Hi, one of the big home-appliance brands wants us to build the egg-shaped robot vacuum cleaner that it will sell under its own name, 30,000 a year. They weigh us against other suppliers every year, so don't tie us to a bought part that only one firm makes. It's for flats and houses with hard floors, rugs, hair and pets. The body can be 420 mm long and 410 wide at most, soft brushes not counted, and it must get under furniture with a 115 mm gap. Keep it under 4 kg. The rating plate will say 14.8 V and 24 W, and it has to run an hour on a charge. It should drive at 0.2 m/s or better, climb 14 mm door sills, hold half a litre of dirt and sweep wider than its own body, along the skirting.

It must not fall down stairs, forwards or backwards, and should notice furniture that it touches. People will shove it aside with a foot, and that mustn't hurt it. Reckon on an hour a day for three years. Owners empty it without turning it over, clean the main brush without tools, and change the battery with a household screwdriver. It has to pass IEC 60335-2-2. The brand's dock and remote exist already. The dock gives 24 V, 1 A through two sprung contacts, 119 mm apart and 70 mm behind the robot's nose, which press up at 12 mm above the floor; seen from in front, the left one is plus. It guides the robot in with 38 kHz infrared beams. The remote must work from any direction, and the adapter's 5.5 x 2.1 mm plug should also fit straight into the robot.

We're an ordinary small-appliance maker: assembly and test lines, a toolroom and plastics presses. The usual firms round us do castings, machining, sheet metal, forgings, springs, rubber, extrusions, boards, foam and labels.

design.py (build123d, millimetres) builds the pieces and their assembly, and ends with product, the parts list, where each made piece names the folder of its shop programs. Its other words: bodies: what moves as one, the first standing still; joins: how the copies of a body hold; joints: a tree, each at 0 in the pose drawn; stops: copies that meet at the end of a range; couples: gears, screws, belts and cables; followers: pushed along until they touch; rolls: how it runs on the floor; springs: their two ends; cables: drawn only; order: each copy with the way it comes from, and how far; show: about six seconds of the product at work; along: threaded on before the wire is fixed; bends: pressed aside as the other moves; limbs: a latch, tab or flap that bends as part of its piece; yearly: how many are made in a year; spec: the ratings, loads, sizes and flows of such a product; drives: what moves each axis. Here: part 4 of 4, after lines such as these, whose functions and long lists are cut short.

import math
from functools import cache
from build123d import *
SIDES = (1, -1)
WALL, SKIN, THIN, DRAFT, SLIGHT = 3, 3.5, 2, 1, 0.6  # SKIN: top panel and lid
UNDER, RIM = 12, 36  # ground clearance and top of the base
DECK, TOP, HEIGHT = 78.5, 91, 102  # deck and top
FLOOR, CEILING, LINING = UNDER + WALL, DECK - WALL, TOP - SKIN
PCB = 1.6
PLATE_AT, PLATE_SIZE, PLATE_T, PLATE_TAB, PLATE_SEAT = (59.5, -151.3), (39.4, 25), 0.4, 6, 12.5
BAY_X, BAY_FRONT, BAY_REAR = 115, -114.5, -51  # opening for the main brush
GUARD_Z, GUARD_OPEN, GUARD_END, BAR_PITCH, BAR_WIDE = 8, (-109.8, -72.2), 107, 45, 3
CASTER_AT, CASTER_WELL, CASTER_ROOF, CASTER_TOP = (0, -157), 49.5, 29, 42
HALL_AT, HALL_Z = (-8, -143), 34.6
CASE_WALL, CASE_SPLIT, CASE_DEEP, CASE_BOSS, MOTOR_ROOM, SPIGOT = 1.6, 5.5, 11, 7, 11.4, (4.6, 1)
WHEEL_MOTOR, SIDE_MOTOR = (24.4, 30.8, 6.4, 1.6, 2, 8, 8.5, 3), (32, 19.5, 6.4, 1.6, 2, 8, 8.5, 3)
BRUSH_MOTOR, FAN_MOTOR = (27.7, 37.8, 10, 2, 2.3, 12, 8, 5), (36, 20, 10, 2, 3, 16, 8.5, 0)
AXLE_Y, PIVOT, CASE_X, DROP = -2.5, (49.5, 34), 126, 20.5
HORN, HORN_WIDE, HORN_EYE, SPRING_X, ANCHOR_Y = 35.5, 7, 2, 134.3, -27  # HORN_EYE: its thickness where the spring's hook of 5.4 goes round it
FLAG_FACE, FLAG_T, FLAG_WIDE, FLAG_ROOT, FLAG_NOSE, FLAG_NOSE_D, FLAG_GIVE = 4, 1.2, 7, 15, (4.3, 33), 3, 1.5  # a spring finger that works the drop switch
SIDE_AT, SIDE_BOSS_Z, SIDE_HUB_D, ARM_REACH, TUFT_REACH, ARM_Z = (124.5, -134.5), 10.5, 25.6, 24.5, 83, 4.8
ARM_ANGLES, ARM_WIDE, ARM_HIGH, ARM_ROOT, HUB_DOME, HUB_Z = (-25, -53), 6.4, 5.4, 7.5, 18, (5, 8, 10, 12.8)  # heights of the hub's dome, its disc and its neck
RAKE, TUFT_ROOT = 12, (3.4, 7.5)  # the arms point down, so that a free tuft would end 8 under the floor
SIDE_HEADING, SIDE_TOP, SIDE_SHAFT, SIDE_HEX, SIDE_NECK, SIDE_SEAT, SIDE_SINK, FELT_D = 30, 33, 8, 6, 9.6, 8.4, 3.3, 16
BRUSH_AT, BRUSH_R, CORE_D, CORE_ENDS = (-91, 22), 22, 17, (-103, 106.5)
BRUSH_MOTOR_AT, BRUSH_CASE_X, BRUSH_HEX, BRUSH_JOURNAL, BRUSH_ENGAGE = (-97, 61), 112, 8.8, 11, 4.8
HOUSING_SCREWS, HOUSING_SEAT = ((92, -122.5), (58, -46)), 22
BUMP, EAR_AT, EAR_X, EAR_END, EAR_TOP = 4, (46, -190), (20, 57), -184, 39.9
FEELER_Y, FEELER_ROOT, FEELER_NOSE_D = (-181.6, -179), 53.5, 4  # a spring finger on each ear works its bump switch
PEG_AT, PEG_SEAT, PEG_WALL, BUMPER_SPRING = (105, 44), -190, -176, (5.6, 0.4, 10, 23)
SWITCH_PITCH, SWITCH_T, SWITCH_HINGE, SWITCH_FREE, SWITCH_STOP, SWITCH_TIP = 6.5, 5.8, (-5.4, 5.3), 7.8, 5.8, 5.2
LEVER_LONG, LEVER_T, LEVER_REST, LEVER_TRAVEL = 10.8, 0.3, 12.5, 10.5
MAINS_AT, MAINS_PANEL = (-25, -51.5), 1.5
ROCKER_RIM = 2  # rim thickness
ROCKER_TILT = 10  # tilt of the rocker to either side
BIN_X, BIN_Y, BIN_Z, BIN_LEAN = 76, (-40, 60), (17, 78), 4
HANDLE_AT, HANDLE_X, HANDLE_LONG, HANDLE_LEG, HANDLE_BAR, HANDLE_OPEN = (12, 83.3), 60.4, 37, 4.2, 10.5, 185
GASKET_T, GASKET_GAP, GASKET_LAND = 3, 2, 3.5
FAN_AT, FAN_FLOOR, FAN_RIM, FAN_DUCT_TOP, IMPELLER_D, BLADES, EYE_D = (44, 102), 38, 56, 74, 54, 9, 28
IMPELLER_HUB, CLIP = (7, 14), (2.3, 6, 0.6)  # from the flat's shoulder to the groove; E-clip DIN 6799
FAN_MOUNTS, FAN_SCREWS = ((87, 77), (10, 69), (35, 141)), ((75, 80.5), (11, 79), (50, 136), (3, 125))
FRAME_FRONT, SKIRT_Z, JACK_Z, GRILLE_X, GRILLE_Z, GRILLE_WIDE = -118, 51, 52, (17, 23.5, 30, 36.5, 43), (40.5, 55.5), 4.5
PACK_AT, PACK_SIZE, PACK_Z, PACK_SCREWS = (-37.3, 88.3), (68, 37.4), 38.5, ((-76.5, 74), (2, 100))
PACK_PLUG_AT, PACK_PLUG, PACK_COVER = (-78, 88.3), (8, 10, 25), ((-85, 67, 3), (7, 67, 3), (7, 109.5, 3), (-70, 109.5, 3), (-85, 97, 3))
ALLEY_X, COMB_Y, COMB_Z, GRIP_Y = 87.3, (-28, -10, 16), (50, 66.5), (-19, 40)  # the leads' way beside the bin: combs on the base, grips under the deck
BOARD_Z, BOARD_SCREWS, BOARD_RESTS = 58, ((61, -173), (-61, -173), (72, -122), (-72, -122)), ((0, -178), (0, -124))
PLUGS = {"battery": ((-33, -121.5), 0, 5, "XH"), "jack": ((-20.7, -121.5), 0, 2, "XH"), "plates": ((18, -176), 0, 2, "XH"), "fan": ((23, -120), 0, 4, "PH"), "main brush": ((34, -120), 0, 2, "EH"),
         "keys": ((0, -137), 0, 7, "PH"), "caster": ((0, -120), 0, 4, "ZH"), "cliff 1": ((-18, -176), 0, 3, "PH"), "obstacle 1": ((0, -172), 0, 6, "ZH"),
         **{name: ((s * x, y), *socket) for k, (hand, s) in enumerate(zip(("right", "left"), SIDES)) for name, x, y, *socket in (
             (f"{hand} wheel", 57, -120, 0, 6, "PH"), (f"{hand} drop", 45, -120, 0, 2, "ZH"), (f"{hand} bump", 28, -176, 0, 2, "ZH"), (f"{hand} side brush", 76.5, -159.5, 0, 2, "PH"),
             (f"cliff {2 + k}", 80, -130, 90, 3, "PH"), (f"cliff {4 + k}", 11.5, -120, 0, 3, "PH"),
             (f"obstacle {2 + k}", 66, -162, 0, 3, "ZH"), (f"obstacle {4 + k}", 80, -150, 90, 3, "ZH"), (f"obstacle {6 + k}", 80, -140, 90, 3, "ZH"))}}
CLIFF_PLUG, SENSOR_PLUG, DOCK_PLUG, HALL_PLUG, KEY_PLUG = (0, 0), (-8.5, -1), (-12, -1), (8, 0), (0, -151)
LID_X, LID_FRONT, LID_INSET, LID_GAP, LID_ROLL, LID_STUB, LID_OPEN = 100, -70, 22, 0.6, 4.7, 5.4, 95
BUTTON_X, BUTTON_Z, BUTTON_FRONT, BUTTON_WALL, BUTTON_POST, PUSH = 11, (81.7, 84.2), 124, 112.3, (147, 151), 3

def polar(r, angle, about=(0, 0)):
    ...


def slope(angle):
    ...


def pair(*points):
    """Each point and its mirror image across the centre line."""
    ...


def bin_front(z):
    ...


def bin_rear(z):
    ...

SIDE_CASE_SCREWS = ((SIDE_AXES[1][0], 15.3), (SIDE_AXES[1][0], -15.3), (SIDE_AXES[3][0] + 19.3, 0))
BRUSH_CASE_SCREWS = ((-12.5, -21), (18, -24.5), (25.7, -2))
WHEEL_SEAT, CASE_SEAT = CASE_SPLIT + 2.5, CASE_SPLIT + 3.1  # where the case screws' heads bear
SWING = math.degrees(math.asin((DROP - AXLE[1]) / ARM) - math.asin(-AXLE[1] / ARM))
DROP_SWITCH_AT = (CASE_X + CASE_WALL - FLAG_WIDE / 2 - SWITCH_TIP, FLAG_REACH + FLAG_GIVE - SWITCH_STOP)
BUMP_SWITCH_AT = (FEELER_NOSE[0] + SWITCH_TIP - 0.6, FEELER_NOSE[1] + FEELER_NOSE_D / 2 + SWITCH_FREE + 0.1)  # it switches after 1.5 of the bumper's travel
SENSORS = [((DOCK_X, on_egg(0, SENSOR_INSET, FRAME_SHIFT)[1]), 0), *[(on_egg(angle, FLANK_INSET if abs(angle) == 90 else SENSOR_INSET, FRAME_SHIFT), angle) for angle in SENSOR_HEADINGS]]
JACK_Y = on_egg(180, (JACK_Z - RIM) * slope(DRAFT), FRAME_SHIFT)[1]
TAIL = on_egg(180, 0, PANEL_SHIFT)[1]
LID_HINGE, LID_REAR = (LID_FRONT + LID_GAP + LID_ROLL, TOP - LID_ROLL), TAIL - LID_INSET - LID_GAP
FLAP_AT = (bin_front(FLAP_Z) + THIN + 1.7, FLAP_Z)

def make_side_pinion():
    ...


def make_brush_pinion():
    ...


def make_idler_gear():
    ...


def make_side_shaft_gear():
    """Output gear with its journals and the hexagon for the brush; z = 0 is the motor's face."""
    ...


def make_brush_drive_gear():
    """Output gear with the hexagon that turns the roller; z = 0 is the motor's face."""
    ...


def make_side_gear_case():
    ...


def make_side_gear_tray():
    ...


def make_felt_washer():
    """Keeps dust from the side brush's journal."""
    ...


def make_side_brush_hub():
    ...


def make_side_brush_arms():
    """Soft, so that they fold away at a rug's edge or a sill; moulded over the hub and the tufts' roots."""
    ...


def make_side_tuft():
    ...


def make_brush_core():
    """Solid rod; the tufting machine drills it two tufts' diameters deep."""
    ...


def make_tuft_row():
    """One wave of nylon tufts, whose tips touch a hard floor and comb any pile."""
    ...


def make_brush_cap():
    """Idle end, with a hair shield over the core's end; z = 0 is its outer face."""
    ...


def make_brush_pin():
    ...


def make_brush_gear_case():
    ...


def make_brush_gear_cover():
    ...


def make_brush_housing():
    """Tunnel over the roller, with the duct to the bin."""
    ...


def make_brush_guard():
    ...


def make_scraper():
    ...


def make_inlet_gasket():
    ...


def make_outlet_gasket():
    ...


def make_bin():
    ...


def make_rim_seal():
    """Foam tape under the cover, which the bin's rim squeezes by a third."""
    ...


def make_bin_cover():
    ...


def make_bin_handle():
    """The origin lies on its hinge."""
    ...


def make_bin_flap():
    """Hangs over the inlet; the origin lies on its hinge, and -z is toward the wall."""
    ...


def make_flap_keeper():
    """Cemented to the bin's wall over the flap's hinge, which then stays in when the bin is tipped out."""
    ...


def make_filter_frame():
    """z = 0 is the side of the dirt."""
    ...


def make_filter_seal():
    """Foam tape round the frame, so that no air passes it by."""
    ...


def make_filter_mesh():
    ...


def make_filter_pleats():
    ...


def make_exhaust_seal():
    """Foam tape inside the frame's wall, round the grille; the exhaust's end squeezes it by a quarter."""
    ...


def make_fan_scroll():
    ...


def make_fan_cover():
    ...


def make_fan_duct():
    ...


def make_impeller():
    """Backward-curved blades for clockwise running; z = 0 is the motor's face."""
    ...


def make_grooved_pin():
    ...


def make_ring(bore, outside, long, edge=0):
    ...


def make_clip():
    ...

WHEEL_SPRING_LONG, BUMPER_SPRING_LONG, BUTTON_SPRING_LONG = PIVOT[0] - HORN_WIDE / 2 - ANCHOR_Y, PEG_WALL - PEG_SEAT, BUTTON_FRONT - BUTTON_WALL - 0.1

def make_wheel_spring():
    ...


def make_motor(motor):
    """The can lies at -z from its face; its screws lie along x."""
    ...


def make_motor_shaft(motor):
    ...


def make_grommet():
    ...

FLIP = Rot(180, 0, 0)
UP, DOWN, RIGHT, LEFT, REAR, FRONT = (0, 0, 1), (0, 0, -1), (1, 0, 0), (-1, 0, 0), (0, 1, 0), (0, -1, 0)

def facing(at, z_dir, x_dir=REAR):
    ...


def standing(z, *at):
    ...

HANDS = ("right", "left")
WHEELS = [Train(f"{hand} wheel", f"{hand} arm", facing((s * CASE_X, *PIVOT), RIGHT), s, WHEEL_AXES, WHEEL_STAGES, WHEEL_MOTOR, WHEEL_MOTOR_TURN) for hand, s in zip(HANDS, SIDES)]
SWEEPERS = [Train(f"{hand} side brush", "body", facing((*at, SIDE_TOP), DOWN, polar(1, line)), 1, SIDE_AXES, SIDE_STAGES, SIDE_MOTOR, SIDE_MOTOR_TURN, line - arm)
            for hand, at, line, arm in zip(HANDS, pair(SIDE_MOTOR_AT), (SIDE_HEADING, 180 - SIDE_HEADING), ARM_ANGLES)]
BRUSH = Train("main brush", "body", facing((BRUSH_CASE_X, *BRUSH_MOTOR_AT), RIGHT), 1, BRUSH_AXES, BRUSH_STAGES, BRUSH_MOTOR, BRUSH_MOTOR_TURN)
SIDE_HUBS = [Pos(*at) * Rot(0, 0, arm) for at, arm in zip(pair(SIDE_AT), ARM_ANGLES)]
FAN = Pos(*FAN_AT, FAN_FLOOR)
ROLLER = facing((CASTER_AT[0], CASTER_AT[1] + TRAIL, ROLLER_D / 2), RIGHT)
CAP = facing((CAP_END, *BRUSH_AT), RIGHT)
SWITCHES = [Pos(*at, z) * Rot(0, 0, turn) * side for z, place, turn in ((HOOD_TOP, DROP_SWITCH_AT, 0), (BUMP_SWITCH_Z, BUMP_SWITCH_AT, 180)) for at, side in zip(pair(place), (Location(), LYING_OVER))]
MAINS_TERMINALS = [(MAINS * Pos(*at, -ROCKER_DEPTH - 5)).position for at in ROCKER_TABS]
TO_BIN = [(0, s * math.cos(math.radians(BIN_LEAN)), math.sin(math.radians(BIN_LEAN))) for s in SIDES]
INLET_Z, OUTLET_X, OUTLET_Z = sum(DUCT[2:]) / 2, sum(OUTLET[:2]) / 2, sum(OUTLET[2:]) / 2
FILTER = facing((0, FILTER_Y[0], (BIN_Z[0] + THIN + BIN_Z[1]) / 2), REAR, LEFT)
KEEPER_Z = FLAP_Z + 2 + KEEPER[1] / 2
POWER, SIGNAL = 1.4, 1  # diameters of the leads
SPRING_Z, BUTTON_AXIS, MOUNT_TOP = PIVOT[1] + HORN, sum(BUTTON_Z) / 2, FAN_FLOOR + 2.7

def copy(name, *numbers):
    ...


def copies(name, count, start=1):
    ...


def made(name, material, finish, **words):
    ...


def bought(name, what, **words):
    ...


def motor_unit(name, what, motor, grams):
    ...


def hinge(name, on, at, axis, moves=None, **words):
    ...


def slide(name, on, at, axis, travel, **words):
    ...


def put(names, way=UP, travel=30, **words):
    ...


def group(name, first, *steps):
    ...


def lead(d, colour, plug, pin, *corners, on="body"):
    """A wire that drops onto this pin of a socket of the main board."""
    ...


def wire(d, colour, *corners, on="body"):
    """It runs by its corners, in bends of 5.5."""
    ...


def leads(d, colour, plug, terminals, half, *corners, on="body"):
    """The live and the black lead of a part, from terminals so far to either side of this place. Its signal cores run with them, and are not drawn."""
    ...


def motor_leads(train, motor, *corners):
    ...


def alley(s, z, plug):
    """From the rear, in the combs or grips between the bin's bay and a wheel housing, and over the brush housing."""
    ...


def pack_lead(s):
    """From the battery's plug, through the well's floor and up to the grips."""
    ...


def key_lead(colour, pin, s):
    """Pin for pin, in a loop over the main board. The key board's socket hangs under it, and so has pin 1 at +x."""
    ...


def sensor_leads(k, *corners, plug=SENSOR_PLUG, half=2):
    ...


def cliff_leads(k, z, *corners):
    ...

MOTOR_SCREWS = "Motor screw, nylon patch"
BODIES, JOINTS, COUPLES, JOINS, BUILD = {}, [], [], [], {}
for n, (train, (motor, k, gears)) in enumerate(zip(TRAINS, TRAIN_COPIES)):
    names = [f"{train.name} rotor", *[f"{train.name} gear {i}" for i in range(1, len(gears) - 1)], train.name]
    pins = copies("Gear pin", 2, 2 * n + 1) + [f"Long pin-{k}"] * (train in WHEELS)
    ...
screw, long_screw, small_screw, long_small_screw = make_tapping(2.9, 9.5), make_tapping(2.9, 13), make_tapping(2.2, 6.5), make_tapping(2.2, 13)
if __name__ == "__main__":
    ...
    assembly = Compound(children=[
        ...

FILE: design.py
        *[facing((s * SPRING_X, ANCHOR_Y, SPRING_Z), REAR, RIGHT) * make_wheel_spring() for s in SIDES],  # Wheel spring
        *[t.place * make_side_gear_case() for t in SWEEPERS],  # Side gear case
        *[t.place * make_side_gear_tray() for t in SWEEPERS],  # Side gear tray
        *[t.at(p, SIDE_SINK) * FLIP * long_small_screw for t in SWEEPERS for p in SIDE_CASE_SCREWS],  # Side drive screw
        *[t.motor * make_motor(SIDE_MOTOR) for t in SWEEPERS],  # Side brush motor
        *[t.gear(0, 0) * make_motor_shaft(SIDE_MOTOR) for t in SWEEPERS],  # Side brush motor shaft
        *[t.gear(0) * make_side_pinion() for t in SWEEPERS],  # Side pinion
        *[t.gear(3, 0) * make_side_shaft_gear() for t in SWEEPERS],  # Side shaft gear
        *[place * make_felt_washer() for place in standing(SIDE_BOSS_Z + WALL, *pair(SIDE_AT))],  # Felt washer
        *[place * make_side_brush_hub() for place in SIDE_HUBS],  # Side brush hub
        *[place * make_side_brush_arms() for place in SIDE_HUBS],  # Side brush arms
        *[place * Rot(0, 0, 120 * k) * make_side_tuft() for place in SIDE_HUBS for k in range(3)],  # Side brush tuft
        *[place * Pos(0, 0, SIDE_SEAT - 1.4) * FLIP * small_screw for place in SIDE_HUBS],  # Side brush screw
        Location() * make_brush_housing(),  # Brush housing-1
        *[place * screw for place in standing(HOUSING_SEAT + WALL, *pair(*HOUSING_SCREWS))],  # Brush housing screw
        BRUSH.place * make_brush_gear_case(),  # Brush gear case-1
        BRUSH.place * make_brush_gear_cover(),  # Brush gear cover-1
        *[BRUSH.at(p, CASE_SEAT) * long_small_screw for p in BRUSH_CASE_SCREWS],  # Brush drive screw
        BRUSH.motor * make_motor(BRUSH_MOTOR),  # Main brush motor-1
        BRUSH.gear(0, 0) * make_motor_shaft(BRUSH_MOTOR),  # Main brush motor shaft-1
        BRUSH.gear(0) * make_brush_pinion(),  # Brush pinion-1
        BRUSH.gear(2) * make_idler_gear(),  # Idler gear-1
        BRUSH.gear(3, 0) * make_brush_drive_gear(),  # Brush drive gear-1
        Pos(0, *BRUSH_AT) * make_brush_core(),  # Brush core-1
        *[Pos(0, *BRUSH_AT) * Rot(90 * k, 0, 0) * make_tuft_row() for k in range(4)],  # Brush tuft row
        facing((CORE_ENDS[0], *BRUSH_AT), RIGHT) * make_ring(6, 10, 6, 0.3),  # Brush bush-1
        CAP * make_brush_cap(),  # Brush cap-1
        CAP * Pos(0, 0, 1.2) * make_brush_pin(),  # Brush pin-1
        Location() * make_brush_guard(),  # Brush guard-1
        Location() * make_scraper(),  # Scraper-1
        facing((0, bin_front(INLET_Z) - GASKET_GAP, INLET_Z), TO_BIN[0], RIGHT) * make_inlet_gasket(),  # Inlet gasket-1
        facing((OUTLET_X, bin_rear(OUTLET_Z) + GASKET_GAP, OUTLET_Z), TO_BIN[1], RIGHT) * make_outlet_gasket(),  # Outlet gasket-1
        Location() * make_bin(),  # Dust bin-1
        Location() * make_bin_cover(),  # Bin cover-1
        Location() * make_rim_seal(),  # Rim seal-1
        Pos(0, *HANDLE_AT) * make_bin_handle(),  # Bin handle-1
        *[facing((s * (HANDLE_X + 4), *HANDLE_AT), (s, 0, 0)) * make_grooved_pin() for s in SIDES],  # Handle pin
        facing((0, *FLAP_AT), TO_BIN[0], LEFT) * make_bin_flap(),  # Inlet flap-1
        facing((0, bin_front(KEEPER_Z) + THIN, KEEPER_Z), TO_BIN[0], LEFT) * make_flap_keeper(),  # Flap keeper-1
        FILTER * make_filter_frame(),  # Filter frame-1
        FILTER * make_filter_seal(),  # Filter seal-1
        FILTER * Pos(0, 0, 1.5) * make_filter_mesh(),  # Filter mesh-1
        FILTER * Pos(0, 0, 1.8) * make_filter_pleats(),  # Pleated filter-1
        Location() * make_fan_scroll(),  # Fan scroll-1
        Location() * make_fan_cover(),  # Fan cover-1
        Location() * make_fan_duct(),  # Fan duct-1
        Location() * make_exhaust_seal(),  # Exhaust seal-1
        *[place * small_screw for place in standing(FAN_RIM + THIN, *FAN_SCREWS)],  # Fan cover screw
        FAN * make_motor(FAN_MOTOR),  # Fan motor-1
        FAN * make_motor_shaft(FAN_MOTOR),  # Fan motor shaft-1
        FAN * make_impeller(),  # Impeller-1
        FAN * Pos(0, 0, IMPELLER_HUB[1]) * make_clip(),  # Impeller clip-1
        *[place * make_grommet() for place in standing(FAN_FLOOR, *FAN_MOUNTS)],  # Fan grommet
        *[place * make_ring(2.7, 6, 0.5) for place in standing(MOUNT_TOP, *FAN_MOUNTS)],  # Fan washer
        *[place * small_screw for place in standing(MOUNT_TOP + 0.5, *FAN_MOUNTS)],  # Fan screw
    ])

GREY, BLACK, WHITE, CASE_GREY, NATURAL, TINTED = "#d4d4d2 plastic", "black plastic", "white plastic", "#8f9193 plastic", "#ece8dc plastic", "#1b1418 plastic"
SWITCH = "lever microswitch 12.8 x 5.8, 3 A, solder pins"
BRONZE = {"material": "sintered bronze SINT-A50, oil-soaked", "finish": "bronze, brass-coloured"}
LEVERS = ["right drop switch", "left drop switch", "right bump switch", "left bump switch"]
FINGERS = ["right flag", "left flag", "right feeler", "left feeler"]
MAIN_SWITCH = "rectangular rocker switch 21 x 15, cut-out 19.2 x 13, 1-pole, 6 A"

product = {
    "name": "Robot vacuum cleaner",
    "yearly": 30000,
    "pieces": {
        **made("Base", "ABS", GREY), **made("Frame", "ABS", BLACK), **made("Top panel", "ABS", WHITE), **made("Lid", "ABS", WHITE),
        **made("Release button", "acetal (POM)", BLACK), **made("Button spring", "stainless steel 304", "stainless steel"),
        **made("Lid spring", "stainless spring steel 301", "stainless steel", flexible=True),
        **made("Receiver dome", "PC", TINTED), **made("Key lens", "PC", "clear"), **made("Flank window", "PC", TINTED),
        **made("Dome mirror", "ABS", "chrome"), **made("Sensor shade", "ABS", BLACK), **made("Cliff holder", "ABS", BLACK), **made("Dock sensor board", "FR4", "green"),
        **made("Key pad", "foam", "grey foam"),  # nickel-plated conductive foam
        **made("Screw plug", "TPE", "#b3a3b8 plastic"), **made("Charging plate", "brass C260", "nickel", set=True),
        **made("Rating label", "PET", WHITE), **made("Inspection sticker", "PET", "#e6e3a8 plastic"), **made("Ballast plate", "mild steel S235", "zinc steel"), **made("Battery cover", "ABS", BLACK),
        **made("Bumper", "ABS", BLACK), **made("Bumper window", "PC", TINTED), **made("Bumper spring", "stainless steel 304", "stainless steel"),
        **made("Main board", "FR4", "green"), **made("Key board", "FR4", "green"), **made("Cliff sensor board", "FR4", BLACK),
        **made("Obstacle sensor board", "FR4", "green"), **made("Caster sensor board", "FR4", "green"), **made("Cliff lens", "PC", TINTED),
        **made("Caster carrier", "ABS", BLACK), **made("Caster stem", "cold-heading steel C10C", "zinc steel"), **made("Caster roller", "PA6", BLACK),
        **made("Roller pin", "cold-heading steel C10C", "zinc steel"), **made("Brush pin", "cold-heading steel C10C", "zinc steel"),
        **made("Right wheel case", "ABS", CASE_GREY), **made("Left wheel case", "ABS", CASE_GREY),
        **made("Right wheel cover", "ABS", CASE_GREY), **made("Left wheel cover", "ABS", CASE_GREY),
        **made("Wheel pinion", "acetal (POM)", NATURAL), **made("Side pinion", "acetal (POM)", NATURAL), **made("Brush pinion", "acetal (POM)", NATURAL),
        **made("First gear", "PA6", NATURAL), **made("Second gear", "acetal (POM)", NATURAL), **made("Third gear", "PA6", NATURAL), **made("Idler gear", "PA6", NATURAL),
        **made("Long gear", "PA6", NATURAL), **made("Side brush arms", "TPE", "#2b2b2d rubber"),
        **made("Axle gear", "acetal (POM)", NATURAL), **made("Side shaft gear", "acetal (POM)", NATURAL), **made("Brush drive gear", "acetal (POM)", NATURAL),
        **made("Axle", "cold-heading steel C10C", "zinc steel"), **made("Wheel hub", "ABS", GREY), **made("Tyre", "TPE", "black rubber"),
        **made("Right wheel housing", "ABS", BLACK), **made("Left wheel housing", "ABS", BLACK), **made("Wheel spring", "spring steel", "steel"),
        **made("Side gear case", "PA6", CASE_GREY), **made("Side gear tray", "PA6", CASE_GREY), **made("Felt washer", "felt", "grey felt"),
        **made("Side brush hub", "PA6", BLACK), **made("Brush housing", "ABS", BLACK), **made("Brush gear case", "PA6", CASE_GREY), **made("Brush gear cover", "PA6", CASE_GREY),
        **made("Brush core", "ABS", BLACK), **made("Brush cap", "acetal (POM)", BLACK), **made("Brush guard", "ABS", BLACK), **made("Scraper", "rubber EPDM", "black rubber"),
        **made("Inlet gasket", "foam", "black foam"), **made("Outlet gasket", "foam", "black foam"),
        **made("Dust bin", "ABS", "#6f7378 plastic"), **made("Bin cover", "ABS", "#6f7378 plastic"), **made("Bin handle", "ABS", GREY), **made("Inlet flap", "ABS", GREY),
        **made("Flap keeper", "ABS", GREY), **made("Filter frame", "ABS", WHITE), **made("Fan scroll", "PA6-GF30", BLACK), **made("Fan cover", "ABS", BLACK), **made("Fan duct", "ABS", BLACK), **made("Impeller", "PA6-GF30", BLACK),
        **motor_unit("Wheel motor", "brushed DC motor 370, 12 V, 5200 rpm, shaft with a flat, Hall encoder and suppression capacitors", WHEEL_MOTOR, 56),
        **motor_unit("Side brush motor", "flat brushed DC motor 500, 12 V, 5600 rpm, shaft with a flat, suppression capacitors", SIDE_MOTOR, 45),
        **motor_unit("Main brush motor", "brushed DC motor 385, 12 V, 9500 rpm, shaft with a flat, suppression capacitors", BRUSH_MOTOR, 75),
        **motor_unit("Fan motor", "brushless DC motor 36 x 20 with built-in driver, 14.4 V, 15 W, 13000 rpm, shaft with a flat and a groove", FAN_MOTOR, 70),
        **bought("Battery", "lithium-ion pack 4S1P 18650, 14.8 V 2.2 Ah, with protection board and thermistor", material="steel", finish="blue plastic", grams=200),
        **bought("Battery plug", "latching wire-to-wire plug and socket, 3 ways, 3 mm pitch, 5 A", material="PA6", finish=BLACK, grams=2),
        **bought("Charging jack", "JACK 5.5x2.1"), **bought("Jack nut", "ISO4035 M8x1"),
        **bought("Microswitch", SWITCH, material="pbt", finish=BLACK, grams=0.5), **bought("Microswitch lever", SWITCH, material="stainless steel 301", finish="stainless steel", grams=0.1),
        **bought("Main switch", MAIN_SWITCH, material="pa66", finish=BLACK, grams=2.8), **bought("Main switch rocker", MAIN_SWITCH, material="pa66", finish=BLACK, grams=0.9),
        **bought("Axle bush", "sintered bronze bush 5 x 9 x 5", **BRONZE, grams=1.45), **bought("Brush bush", "sintered bronze bush 6 x 10 x 6", **BRONZE, grams=2),
        **bought("Gear pin", "ISO2338 2x10"), **bought("Long pin", "ISO2338 2x14"), **bought("Impeller clip", "DIN6799 2.3"),
        **bought("Handle pin", "grooved pin 2 x 8, round head, steel, ISO 8746", material="mild steel", finish="zinc steel", grams=0.25),
        **bought("Roller magnet", "ring magnet 10 x 4 x 5, magnetised across, neodymium", material="neodymium magnet", finish="nickel", grams=2.5),
        **bought("Caster washer", "ISO7089 M5"), **bought("Fan washer", "ISO7089 M2.5"), **bought(MOTOR_SCREWS, "ISO7045 M2.5x4"),
        **bought("Fan grommet", "rubber grommet for a 6 mm hole, 6 x 4, 1.5 mm panel", material="rubber", finish="black rubber", grams=0.23, flexible=True),
        **bought("Side brush tuft", "bundle of nylon bristles 0.2 x 65", material="nylon bristle", finish="#e4e0d8 plastic", grams=0.4, flexible=True),
        **bought("Brush tuft row", "nylon bristles 0.15, 34 tufts", material="nylon bristle", finish="#26262a plastic", grams=2.5, flexible=True),
        **bought("Filter seal", "self-adhesive foam tape 6 x 1.6, 410 long", material="foam", finish="black foam", grams=0.4),
        **bought("Rim seal", "self-adhesive foam tape 2 x 1.6, 490 long", material="foam", finish="black foam", grams=0.2),
        **bought("Exhaust seal", "self-adhesive foam tape 3.5 x 2, 115 long", material="foam", finish="black foam", grams=0.1),
        **bought("Filter mesh", "polyester filter mesh, 0.3 thick", material="PET", finish="white fabric", grams=1),
        **bought("Pleated filter", "pleated HEPA filter medium, 140 x 53 x 9", material="paper", finish="white paper", grams=5),
        **{f"{name} washer": {"bought": "large or penny washer ISO7093 M3, 9 x 0.8, zinc steel", "material": "mild steel", "finish": "zinc steel", "grams": 0.35} for name in ("Ballast", "Bumper")},
        **{f"{name} screw": {"bought": f"TAPPING {size}"} for size, names in {
            "2.9x9.5": ("Frame", "Top panel", "Battery cover", "Bumper", "Main board", "Wheel housing", "Brush housing"), "2.9x13": ("Ballast",), "2.2x13": ("Side drive", "Brush drive"),
            "1.9x13": ("Switch",), "2.2x9.5": ("Obstacle board",), "2.2x6.5": ("Lid spring", "Key board", "Cliff board", "Gear case", "Caster board", "Wheel cover", "Side brush", "Fan cover", "Fan")}.items() for name in names},
    },
    "bodies": {
        "body": ["Base-1"],
        **BODIES,
        **{f"{hand} arm": [*BODIES[f"{hand} arm"], f"{hand.title()} wheel cover-1", *copies("Wheel cover screw", 3, 3 * k - 2), *copies("Axle bush", 2, 2 * k - 1)] for k, hand in enumerate(HANDS, 1)},
        **{t.name: [*BODIES[t.name], f"Axle-{k}", f"Wheel hub-{k}", f"Tyre-{k}"] for k, t in enumerate(WHEELS, 1)},
        **{t.name: [*BODIES[t.name], f"Side brush hub-{k}", f"Side brush arms-{k}", f"Side brush screw-{k}", *copies("Side brush tuft", 3, 3 * k - 2)] for k, t in enumerate(SWEEPERS, 1)},
        "main brush": [*BODIES["main brush"], "Brush core-1", "Brush bush-1", *copies("Brush tuft row", 4)],
        "fan": ["Fan motor shaft-1", "Impeller-1", "Impeller clip-1"],
        "caster": ["Caster carrier-1", "Caster stem-1", "Caster washer-1", "Roller pin-1"],
        "caster roller": ["Caster roller-1", "Roller magnet-1"],
        "bumper": ["Bumper-1", "Bumper window-1"],
        **{name: copy("Microswitch lever", k) for k, name in enumerate(LEVERS, 1)},
        "main switch": ["Main switch rocker-1"],
        "release": ["Release button-1"],
        "lid": ["Lid-1"],
        "bin": ["Dust bin-1", "Flap keeper-1", "Bin cover-1", "Rim seal-1", "Filter frame-1", "Filter seal-1", "Filter mesh-1", "Pleated filter-1", *copies("Handle pin", 2)],
        "handle": ["Bin handle-1"],
        "flap": ["Inlet flap-1"],
    },
    "joins": [
        *JOINS,
        ["Key pad-1", "Key board-1", "glue"], ["Battery plug-1", "Frame-1", "rests"], ["Flap keeper-1", "Dust bin-1", "glue"],
        ["Receiver dome-1", "Top panel-1", "glue"], ["Key lens-1", "Top panel-1", "glue"], ["Bumper window-1", "Bumper-1", "glue"], ["Rating label-1", "Base-1", "glue"],
        ["Inspection sticker-1", "Base-1", "glue"], ["Dome mirror-1", "Receiver dome-1", "glue"], ["Main switch-1", "Frame-1", "snap"], ["Exhaust seal-1", "Frame-1", "glue"], ["Rim seal-1", "Bin cover-1", "glue"],
        *[[lens, f"Cliff holder-{k}", "glue"] for k in range(1, 6) for lens in copies("Cliff lens", 2, 2 * k - 1)],
        *[join for k, hand in enumerate(("Right", "Left"), 1) for join in (
            [f"Flank window-{k}", "Frame-1", "glue"], [f"Screw plug-{k}", "Base-1", "press"],
            [f"Charging plate-{k}", "Base-1", "stake"],  # its tabs are folded over
            [f"Axle bush-{2 * k - 1}", f"{hand} wheel case-1", "press"], [f"Axle bush-{2 * k}", f"{hand} wheel cover-1", "press"],
            [f"Axle-{k}", f"Wheel hub-{k}", "press"], [f"Handle pin-{k}", "Bin cover-1", "press"],
            [f"Tyre-{k}", f"Wheel hub-{k}", "press"],  # stretched on over six keys
            *[[f"Side brush arms-{k}", insert, "overmould"] for insert in (f"Side brush hub-{k}", *copies("Side brush tuft", 3, 3 * k - 2))])],
        ["Caster stem-1", "Caster carrier-1", "press"], ["Roller pin-1", "Caster carrier-1", "press"], ["Roller magnet-1", "Caster roller-1", "glue"],
        *[[row, "Brush core-1", "press"] for row in copies("Brush tuft row", 4)],  # each tuft is stapled in by itself
        ["Brush bush-1", "Brush core-1", "press"], ["Brush pin-1", "Brush cap-1", "press"],
        ["Brush guard-1", "Base-1", "snap"], ["Scraper-1", "Brush guard-1", "press"], ["Inlet gasket-1", "Brush housing-1", "glue"], ["Outlet gasket-1", "Fan duct-1", "glue"],
        ["Bin cover-1", "Dust bin-1", "snap"], *[[name, "Filter frame-1", "glue"] for name in ("Filter seal-1", "Filter mesh-1", "Pleated filter-1")],
        ["Fan duct-1", "Fan cover-1", "glue"], ["Impeller-1", "Fan motor shaft-1", "press"],
    ],
    "joints": [
        *[hinge(f"{hand} suspension", "body", (s * CASE_X, *PIVOT), RIGHT, f"{hand} arm", range=[0, SWING], lifted=True) for hand, s in zip(HANDS, SIDES)],
        *JOINTS,
        hinge("fan", "body", FAN.position, DOWN),
        hinge("caster", "body", (*CASTER_AT, CASTER_ROOF), UP),
        hinge("caster roller", "caster", ROLLER.position, RIGHT),
        slide("bumper", "body", (0, EAR_AT[1], RIM + THIN), REAR, BUMP),  # a knock on one corner also skews it, and presses only that side's switch
        *[hinge(name, "body", (place * Pos(*SWITCH_HINGE, SWITCH_T / 2)).position, way, range=[0, LEVER_TRAVEL]) for name, place, way in zip(LEVERS, SWITCHES, (DOWN, UP, DOWN, UP))],
        hinge("main switch", "body", (*MAINS_AT, DECK + ROCKER_RIM / 2), REAR, range=[0, 2 * ROCKER_TILT], after={"release": PUSH, "lid": LID_OPEN}, holds_by=["Main switch-1", "Main switch rocker-1"]),
        slide("release", "body", (0, TAIL, BUTTON_AXIS), FRONT, PUSH),
        hinge("lid", "body", (0, *LID_HINGE), RIGHT, range=[0, LID_OPEN], after={"release": PUSH}, holds_by=["Release button-1", "Lid-1"]),
        slide("bin", "body", (0, HANDLE_AT[0], BIN_Z[0]), UP, 80, comes_out=True, holds_by="hand", after={"release": PUSH, "lid": LID_OPEN}),
        hinge("handle", "bin", (0, *HANDLE_AT), LEFT, range=[0, HANDLE_OPEN], after={"release": PUSH, "lid": LID_OPEN}, holds_by="hand"),
        hinge("flap", "bin", (0, *FLAP_AT), RIGHT, range=[0, 60], holds_by="load"),
    ],
    "stops": [
        *[{"joint": f"{hand} suspension", "at": at, "between": [f"{hand.title()} wheel {piece}-1", f"{hand.title()} wheel housing-1"]} for hand in HANDS for at, piece in ((0, "case"), (SWING, "cover"))],
        *[{"joint": "bumper", "at": at, "between": ["Bumper-1", "Base-1"]} for at in (0, BUMP)],
        *[{"joint": "release", "at": at, "between": ["Release button-1", "Frame-1"]} for at in (0, PUSH)],
        {"joint": "lid", "at": 0, "between": ["Lid-1", "Frame-1"]}, {"joint": "lid", "at": LID_OPEN, "between": ["Lid-1", "Frame-1"]},
        {"joint": "bin", "at": 0, "between": ["Dust bin-1", "Base-1"]},
        *[{"joint": "handle", "at": at, "between": ["Bin handle-1", "Bin cover-1"]} for at in (0, HANDLE_OPEN)],
        {"joint": "flap", "at": 0, "between": ["Inlet flap-1", "Dust bin-1"]},
    ],
    "couples": COUPLES,
    "limbs": [
        *[{"name": f"{hand} flag", "of": f"{hand.title()} wheel case-1", "box": [[FLAG_FACE - 2, FLAG_ROOT, -FLAG_WIDE], [FLAG_FACE + 3, FLAG_NOSE[1] + FLAG_NOSE_D, FLAG_WIDE]],
           "at": list(t.at((FLAG_FACE + FLAG_T / 2, FLAG_ROOT), CASE_WALL - FLAG_WIDE / 2).position), "axis": list(LEFT), "range": [0, 6]} for hand, t in zip(HANDS, WHEELS)],
        *[{"name": f"{hand} feeler", "of": "Bumper-1", "box": [[min(xs), FEELER_Y[0] - 0.5, RIM], [max(xs), FEELER_Y[1] + FEELER_NOSE_D, EAR_TOP]],
           "at": [xs[1], sum(FEELER_Y) / 2, RIM + THIN], "axis": [0, 0, s], "range": [0, 4]} for hand, s in zip(HANDS, SIDES) for xs in [(s * (EAR_X[0] - 1), s * (FEELER_ROOT - 1))]],
    ],
    # Each finger presses its lever home, and then bends
    "followers": [follower for k, (name, finger) in enumerate(zip(LEVERS, FINGERS), 1) for follower in (
        {"joint": name, "between": [f"Microswitch lever-{k}", finger], "toward": -1}, {"joint": finger, "between": [finger, f"Microswitch lever-{k}"], "toward": -1})],
    "bends": [["Lid spring-1", "Lid-1"], *[[tuft, row] for tuft in copies("Side brush tuft", 6) for row in copies("Brush tuft row", 4)]],
    "springs": [
        *[{"copy": f"Wheel spring-{k}", "from": ["body", [s * SPRING_X, ANCHOR_Y, SPRING_Z]], "to": [f"{hand} arm", [s * SPRING_X, ANCHOR_Y + WHEEL_SPRING_LONG, SPRING_Z]]}
          for k, (hand, s) in enumerate(zip(HANDS, SIDES), 1)],
        *[{"copy": f"Bumper spring-{k}", "from": ["body", [s * PEG_AT[0], PEG_WALL, PEG_AT[1]]], "to": ["bumper", [s * PEG_AT[0], PEG_SEAT, PEG_AT[1]]]} for k, s in enumerate(SIDES, 1)],
        {"copy": "Button spring-1", "from": ["body", [0, BUTTON_WALL + 0.05, BUTTON_AXIS]], "to": ["release", [0, BUTTON_FRONT - 0.05, BUTTON_AXIS]]},
    ],
    "rolls": {"along": list(FRONT), "wheels": [["right wheel", "Tyre-1"], ["left wheel", "Tyre-2"], ["caster roller", "Caster roller-1"]]},
    "drives": [
        *[{"joint": t.name, "by": [f"Wheel motor-{k}", f"Wheel motor shaft-{k}"], "rated": 0.15, "peak": 0.6, "speed": 420} for k, t in enumerate(WHEELS, 1)],
        *[{"joint": t.name, "by": [f"Side brush motor-{k}", f"Side brush motor shaft-{k}"], "rated": 0.03, "peak": 0.12, "speed": 960} for k, t in enumerate(SWEEPERS, 1)],
        {"joint": "main brush", "by": ["Main brush motor-1", "Main brush motor shaft-1"], "rated": 0.042, "peak": 0.14, "speed": 7500},
        {"joint": "fan", "by": ["Fan motor-1", "Fan motor shaft-1"], "rated": 0.007, "peak": 0.02, "speed": 78000},
    ],
    # Rails. DCIN: 24 V 1 A from the jack or the plates (the left one is plus), by diodes, a 2 A fuse, a clamp and a damping capacitor, to the charger (0.95 A; 0.27 A into a flat pack).
    # BAT: 14.8 V from the pack, by the main switch and a 5 A fuse, 1.6 A mean; each pole takes two contacts of 3 A.
    # VM: BAT behind a transistor. It feeds the wheel motors (an H-bridge each, limited to 0.7 A; their encoders share the lead), the main brush motor (low-side switch, 3 A plug,
    # cut off at 2.5 A by its shunt), the side brush motors (low-side switches; a shunt reports a stall at 0.33 A, and a resettable fuse opens at 0.4 A)
    # and the fan (built-in driver, 1.1 A, speed and tacho lines). The 12 V motors are pulsed down from the pack's voltage.
    # +3V3: 0.35 A from a step-down converter on BAT or DCIN, for the controller, the radio, the key board and all sensors; 0.25 A of it are the sensors' pulsed LEDs.
    # VM and the charger each stay on only while the controller keeps triggering a timer of 10 ms, so both go off if it hangs; the touch key blocks VM's timer by wire.
    # Drop and bump switches go to the controller's inputs; it stops the drives on a dropped wheel, and the charger on the pack's thermistor, current and time.
    "cables": [
        *[{"d": POWER, "finish": f"{colour} plastic", "through": [["body", [PACK_AT[0] - PACK_SIZE[0] / 2 + 0.5, PACK_AT[1] + 1.5 * s, 69], list(LEFT)],
                                                                 ["body", [PACK_PLUG_AT[0], PACK_AT[1] + 1.5 * s, PACK_Z + PACK_PLUG[2] - 0.5], list(DOWN)]]} for s, colour in ((-1, "red"), (1, "black"))],
        # The pack's live lead passes the main switch
        wire(POWER, "red", *pack_lead(-1), (-ALLEY_X - 0.5, MAINS_AT[1], 68.5), (-60, MAINS_AT[1], MAINS_TERMINALS[1].Z), MAINS_TERMINALS[1]),
        lead(POWER, "red", "battery", 1, MAINS_TERMINALS[0], MAINS_TERMINALS[0] + Vector(0, -14, 0), (PLUGS["battery"][0][0] - 5, -90, BOARD_Z + 12.5)),
        lead(POWER, "black", "battery", 5, *pack_lead(1), *alley(-1, 69.5, "battery")),
        *leads(POWER, "red", "jack", Pos(0, JACK_Y - 12.5, JACK_Z), 2, (0, 130, JACK_Z), (-70, 118, 60), (-92, 99, 72.5), (-ALLEY_X, 76, 72.5), *alley(-1, 72.5, "jack")),
        *leads(POWER, "red", "fan", FAN * Pos(FAN_MOTOR[0] / 2 + 2.5, 0, 3.5 - FAN_MOTOR[1]) * Rot(0, 0, 90), 3, (80, 98, 23), (96, 88, 44), (ALLEY_X, 64, 61), *alley(1, 61, "fan")),
        *motor_leads(BRUSH, BRUSH_MOTOR, (56, -93, 66)),
        key_lead("grey", 1, 1), key_lead("black", 7, -1),
        *leads(SIGNAL, "white", "caster", Pos(*HALL_AT, HALL_Z + PCB + 3.5) * Pos(*HALL_PLUG), 2, (0, HALL_AT[1], 51), (-12, -108, 51), (-4, -108, BOARD_Z + 12.5)),
        *cliff_leads(1, 42, (-18, -187.5, 50), (-18, -187.5, BOARD_Z + 12.5)),
        *sensor_leads(1, (2, -179, BOARD_Z + 12.5), plug=DOCK_PLUG, half=5),
        *[cable for k, (hand, s) in enumerate(zip(HANDS, SIDES)) for cable in (
            *leads(POWER, "red", f"{hand} wheel", Pos(s * 90.6, PIVOT[0], 43) * Rot(0, 0, 90), 2, (s * ALLEY_X, PIVOT[0] - 4, 53), *alley(s, 53, f"{hand} wheel"), on=f"{hand} arm"),
            *leads(SIGNAL, "yellow", f"{hand} drop", SWITCHES[k] * Pos(0, -4.6, SWITCH_T / 2), 5.08, (s * (DROP_SWITCH_AT[0] - 7), DROP_SWITCH_AT[1] - 8, 73),
                   (s * ALLEY_X, DROP_SWITCH_AT[1] - 8, 65), *alley(s, 65, f"{hand} drop")),
            *leads(SIGNAL, "yellow", f"{hand} bump", SWITCHES[k + 2] * Pos(0, -4.6, SWITCH_T / 2), 5.08, (s * BUMP_SWITCH_AT[0], BUMP_SWITCH_AT[1] + 6, 47), (s * 28, -186, 47), (s * 28, -186, BOARD_Z + 12.5)),
            lead(POWER, "black" if s > 0 else "red", "plates", 2 - k, (s * PLATE_AT[0], PLATE_AT[1] + 10.3, FLOOR + PLATE_T), (s * PLATE_AT[0], PLATE_AT[1] + 10.3, 49), (18 + s, -166, 49), (18 + s, -187.5, 49),
                 (18 + s, -187.5, BOARD_Z + 12.5)),
            *motor_leads(SWEEPERS[k], SIDE_MOTOR, (s * 92, -160, BOARD_Z - 2.5), (s * 92, -160, BOARD_Z + 12.5)),
            *cliff_leads(2 + k, 42, (s * 134, -104, 54), (s * 112, -130, BOARD_Z + 12.5)),
            *cliff_leads(4 + k, 46, (s * 98, 74, 54), (s * ALLEY_X, 68, 57), *alley(s, 57, f"cliff {4 + k}")),
            *sensor_leads(2 + k, (s * 75, -165, BOARD_Z + 12.5) if s > 0 else (-82, -163, BOARD_Z + 12.5)),
            *sensor_leads(4 + k, (s * 104, -146, BOARD_Z + 12.5)),
            *sensor_leads(6 + k, (s * 147, -80, 64), (s * 130, -118, 66), (s * 108, -138, BOARD_Z + 12.5)))],
    ],
    "order": [
        {"put": ["Base-1"]},
        put([*copies("Charging plate", 2), "Rating label-1", "Inspection sticker-1"], DOWN),
        *[step for k in range(1, 6) for step in (group(f"cliff {k}", f"Cliff holder-{k}", put(copies("Cliff lens", 2, 2 * k - 1), DOWN)), put(f"@cliff {k}"))],
        put(copies("Cliff sensor board", 5)), put(copies("Cliff board screw", 5)),
        group("roller", "Caster roller-1", put("Roller magnet-1", RIGHT)),
        group("caster", "Caster carrier-1", put("@roller", DOWN), put("Roller pin-1", RIGHT, 50), put("Caster washer-1")),
        put("@caster", DOWN, 40), put("Caster stem-1"), put("Caster sensor board-1"), put("Caster board screw-1"),
        put("Ballast plate-1"), put(copies("Ballast washer", 2)), put(copies("Ballast screw", 2)),
        put(copies("Felt washer", 2)),
        *[step for k, t in enumerate(SWEEPERS, 1) for step in (
            group(t.name, *BUILD[t.name], put(f"Third gear-{k}", t.out, 40), put(f"Side gear tray-{k}", t.out, 40), put(f"Gear case screw-{k}", t.out)), put(f"@{t.name}", UP, 60))],
        put(copies("Side drive screw", 6)),
        group("brush drive", *BUILD["main brush"], put("Idler gear-1", RIGHT), put("Brush gear cover-1", RIGHT), put("Gear case screw-3", RIGHT)),
        group("brush unit", "Brush housing-1", put("@brush drive", RIGHT, 60), put(copies("Brush drive screw", 3), RIGHT), put("Inlet gasket-1", REAR)),
        put("@brush unit", UP, 70), put(copies("Brush housing screw", 4), UP, 60),
        *[step for k, (hand, t) in enumerate(zip(("Right", "Left"), WHEELS), 1) for step in (
            group(f"{t.name} cover", f"{hand} wheel cover-1", put(f"Axle bush-{2 * k}", t.back)),
            group(t.name, f"Wheel hub-{k}", put(f"Tyre-{k}", t.out)),
            group(t.on, *BUILD[t.name], put(f"Axle bush-{2 * k - 1}", t.out), put(f"Second gear-{k}", t.out), put(f"Axle-{k}", t.out, 50), put(f"Axle gear-{k}", t.out),
                  put(f"@{t.name} cover", t.out), put(copies("Wheel cover screw", 3, 3 * k - 2), t.out), put(f"@{t.name}", t.back, 50)),
            put(f"@{t.on}", UP, 80), put(f"{hand} wheel housing-1", UP, 60))],
        put(copies("Wheel housing screw", 6), UP, 50), put(copies("Wheel spring", 2)),
        *[put([f"Microswitch-{k}", f"Microswitch lever-{k}"]) for k in (1, 2)], put(copies("Switch screw", 2)),
        group("fan", "Fan scroll-1", put(copies("Fan grommet", 3)), put(["Fan motor-1", "Fan motor shaft-1"], DOWN), put(copy(MOTOR_SCREWS, 11, 12)), put("Impeller-1"),
              {"put": ["Impeller clip-1"], "path": [[-5, 0, 0], [0, 0, 30]]}),
        put("@fan", UP, 60), put(copies("Fan washer", 3), UP, 50), put(copies("Fan screw", 3), UP, 50),

        group("fan cover", "Fan cover-1", put("Fan duct-1"), put("Outlet gasket-1", FRONT)), put("@fan cover"), put(copies("Fan cover screw", 4)),
        group("bumper", "Bumper-1", put("Bumper window-1", FRONT), put(copies("Bumper spring", 2), REAR)),
        put("@bumper", UP, 70), put(copies("Bumper washer", 2), UP, 50), put(copies("Bumper screw", 2), UP, 50),
        *[put([f"Microswitch-{k}", f"Microswitch lever-{k}"]) for k in (3, 4)], put(copy("Switch screw", 3, 4), UP, 50),
        put("Main board-1"), put(copies("Main board screw", 4)),
        *[group(f"sensor {k}", board, put(f"Sensor shade-{k}", (*polar(1, angle - 90), 0), 25))
          for k, (board, (_, angle)) in enumerate(zip(["Dock sensor board-1", *copies("Obstacle sensor board", 6)], SENSORS), 1)],
        # The frame goes on with its harness in the grips
        group("frame", "Frame-1", *[{"put": [f"Flank window-{k}"], "path": [[-5 * s, 0, 0], [0, 0, -50]]} for k, s in enumerate(SIDES, 1)],
              *[put(f"@sensor {k}", DOWN, 50) for k in range(1, 8)], put(copies("Obstacle board screw", 7), DOWN, 50), put("Charging jack-1", REAR), put("Jack nut-1", FRONT, 12),
              put("Exhaust seal-1", DOWN), put("Battery plug-1", UP, 50), put(["Main switch-1", "Main switch rocker-1"])),
        put("@frame", UP, 70), put(copies("Frame screw", 6), UP, 60), put(copy("Frame screw", 7, 8), DOWN, 50), put(copies("Screw plug", 2), DOWN),
        put("Battery-1", UP, 50), put("Battery cover-1"), put(copies("Battery cover screw", 2)),
        put("Key board-1"), put(copies("Key board screw", 4)), put("Key pad-1"), put("Lid spring-1"), put("Lid spring screw-1"),
        group("button", "Release button-1", put("Button spring-1", FRONT)), put("@button"),
        group("filter", "Filter frame-1", put("Filter mesh-1", REAR), put("Pleated filter-1", REAR), put("Filter seal-1", FRONT)),
        group("bin cover", "Bin cover-1", put("Bin handle-1"), put("Handle pin-1", RIGHT), put("Handle pin-2", LEFT), put("Rim seal-1", DOWN, 40)),
        group("bin", "Dust bin-1", put("Inlet flap-1", UP, 60), put("Flap keeper-1", UP, 40), put("@filter", UP, 70), put("@bin cover", UP, 40)),
        put("@bin", UP, 80),
        group("dome", "Receiver dome-1", put("Dome mirror-1", DOWN)),
        group("top panel", "Top panel-1", put("@dome", DOWN), put("Key lens-1", DOWN), put("Lid-1", DOWN, 230, turn={"at": [0, *LID_HINGE], "axis": list(RIGHT), "angle": 90})),
        put("@top panel", aside={"Release button-1": [0, -PUSH, 0]}),
        put(copies("Top panel screw", 4), aside={"Lid-1": [0, 0, 150]}),  # the lid is swung open for them
        group("cap", "Brush cap-1", put("Brush pin-1", RIGHT)),
        group("main brush", "Brush core-1", put("Brush bush-1", LEFT), *[put(f"Brush tuft row-{k}", way) for k, way in enumerate((UP, FRONT, DOWN, REAR), 1)], put("@cap", LEFT)),
        {"put": ["@main brush"], "path": [[-BRUSH_ENGAGE - 0.3, 0, 0], [0, 0, -50]]},
        group("guard", "Brush guard-1", put("Scraper-1", DOWN)),
        put("@guard", (0, 1, -1), turn={"at": [0, BAY_FRONT, FLOOR], "axis": list(LEFT), "angle": 25}),
        *[step for k in (1, 2) for step in (
            group(f"side brush {k}", f"Side brush hub-{k}", put(f"Side brush arms-{k}"),
                  *[put(f"Side brush tuft-{3 * k - 2 + i}", (*polar(1, ARM_ANGLES[k - 1] + 120 * i), -slope(RAKE))) for i in range(3)]),
            put(f"@side brush {k}", DOWN), put(f"Side brush screw-{k}", DOWN))],
    ],
    "show": [
        {"light": True, "move": {"roll": 400, "right side brush": 1440, "left side brush": -1440, "main brush": 5400, "fan": 14400, "flap": 45}, "seconds": 2.4, "steady": True},
        {"move": {"bumper": BUMP}, "seconds": 0.3},
        {"move": {"bumper": 0, "roll": 250, "caster": 180, "right side brush": 2160, "left side brush": -2160, "main brush": 7920, "fan": 21600}, "seconds": 1.1, "steady": True},
        {"move": {"flap": 0, "release": PUSH}, "seconds": 0.3},
        {"move": {"lid": LID_OPEN}, "seconds": 0.8},
        {"move": {"handle": 90}, "seconds": 0.4},
        {"move": {"bin": 80}, "seconds": 0.9},
    ],
    "spec": {"size": [380, 369, 102], "grams": 3287, "volts": 14.8, "watts": 24, "run_hours": 1,
             "flows": [{"of": "air", "bar": 0.01, "in": [0, GUARD_OPEN[1] - 4, GUARD_Z + 3], "out": [GRILLE_X[1], 146, sum(GRILLE_Z) / 2], "open": {"flap": 60}, "bore": 8}]},
}
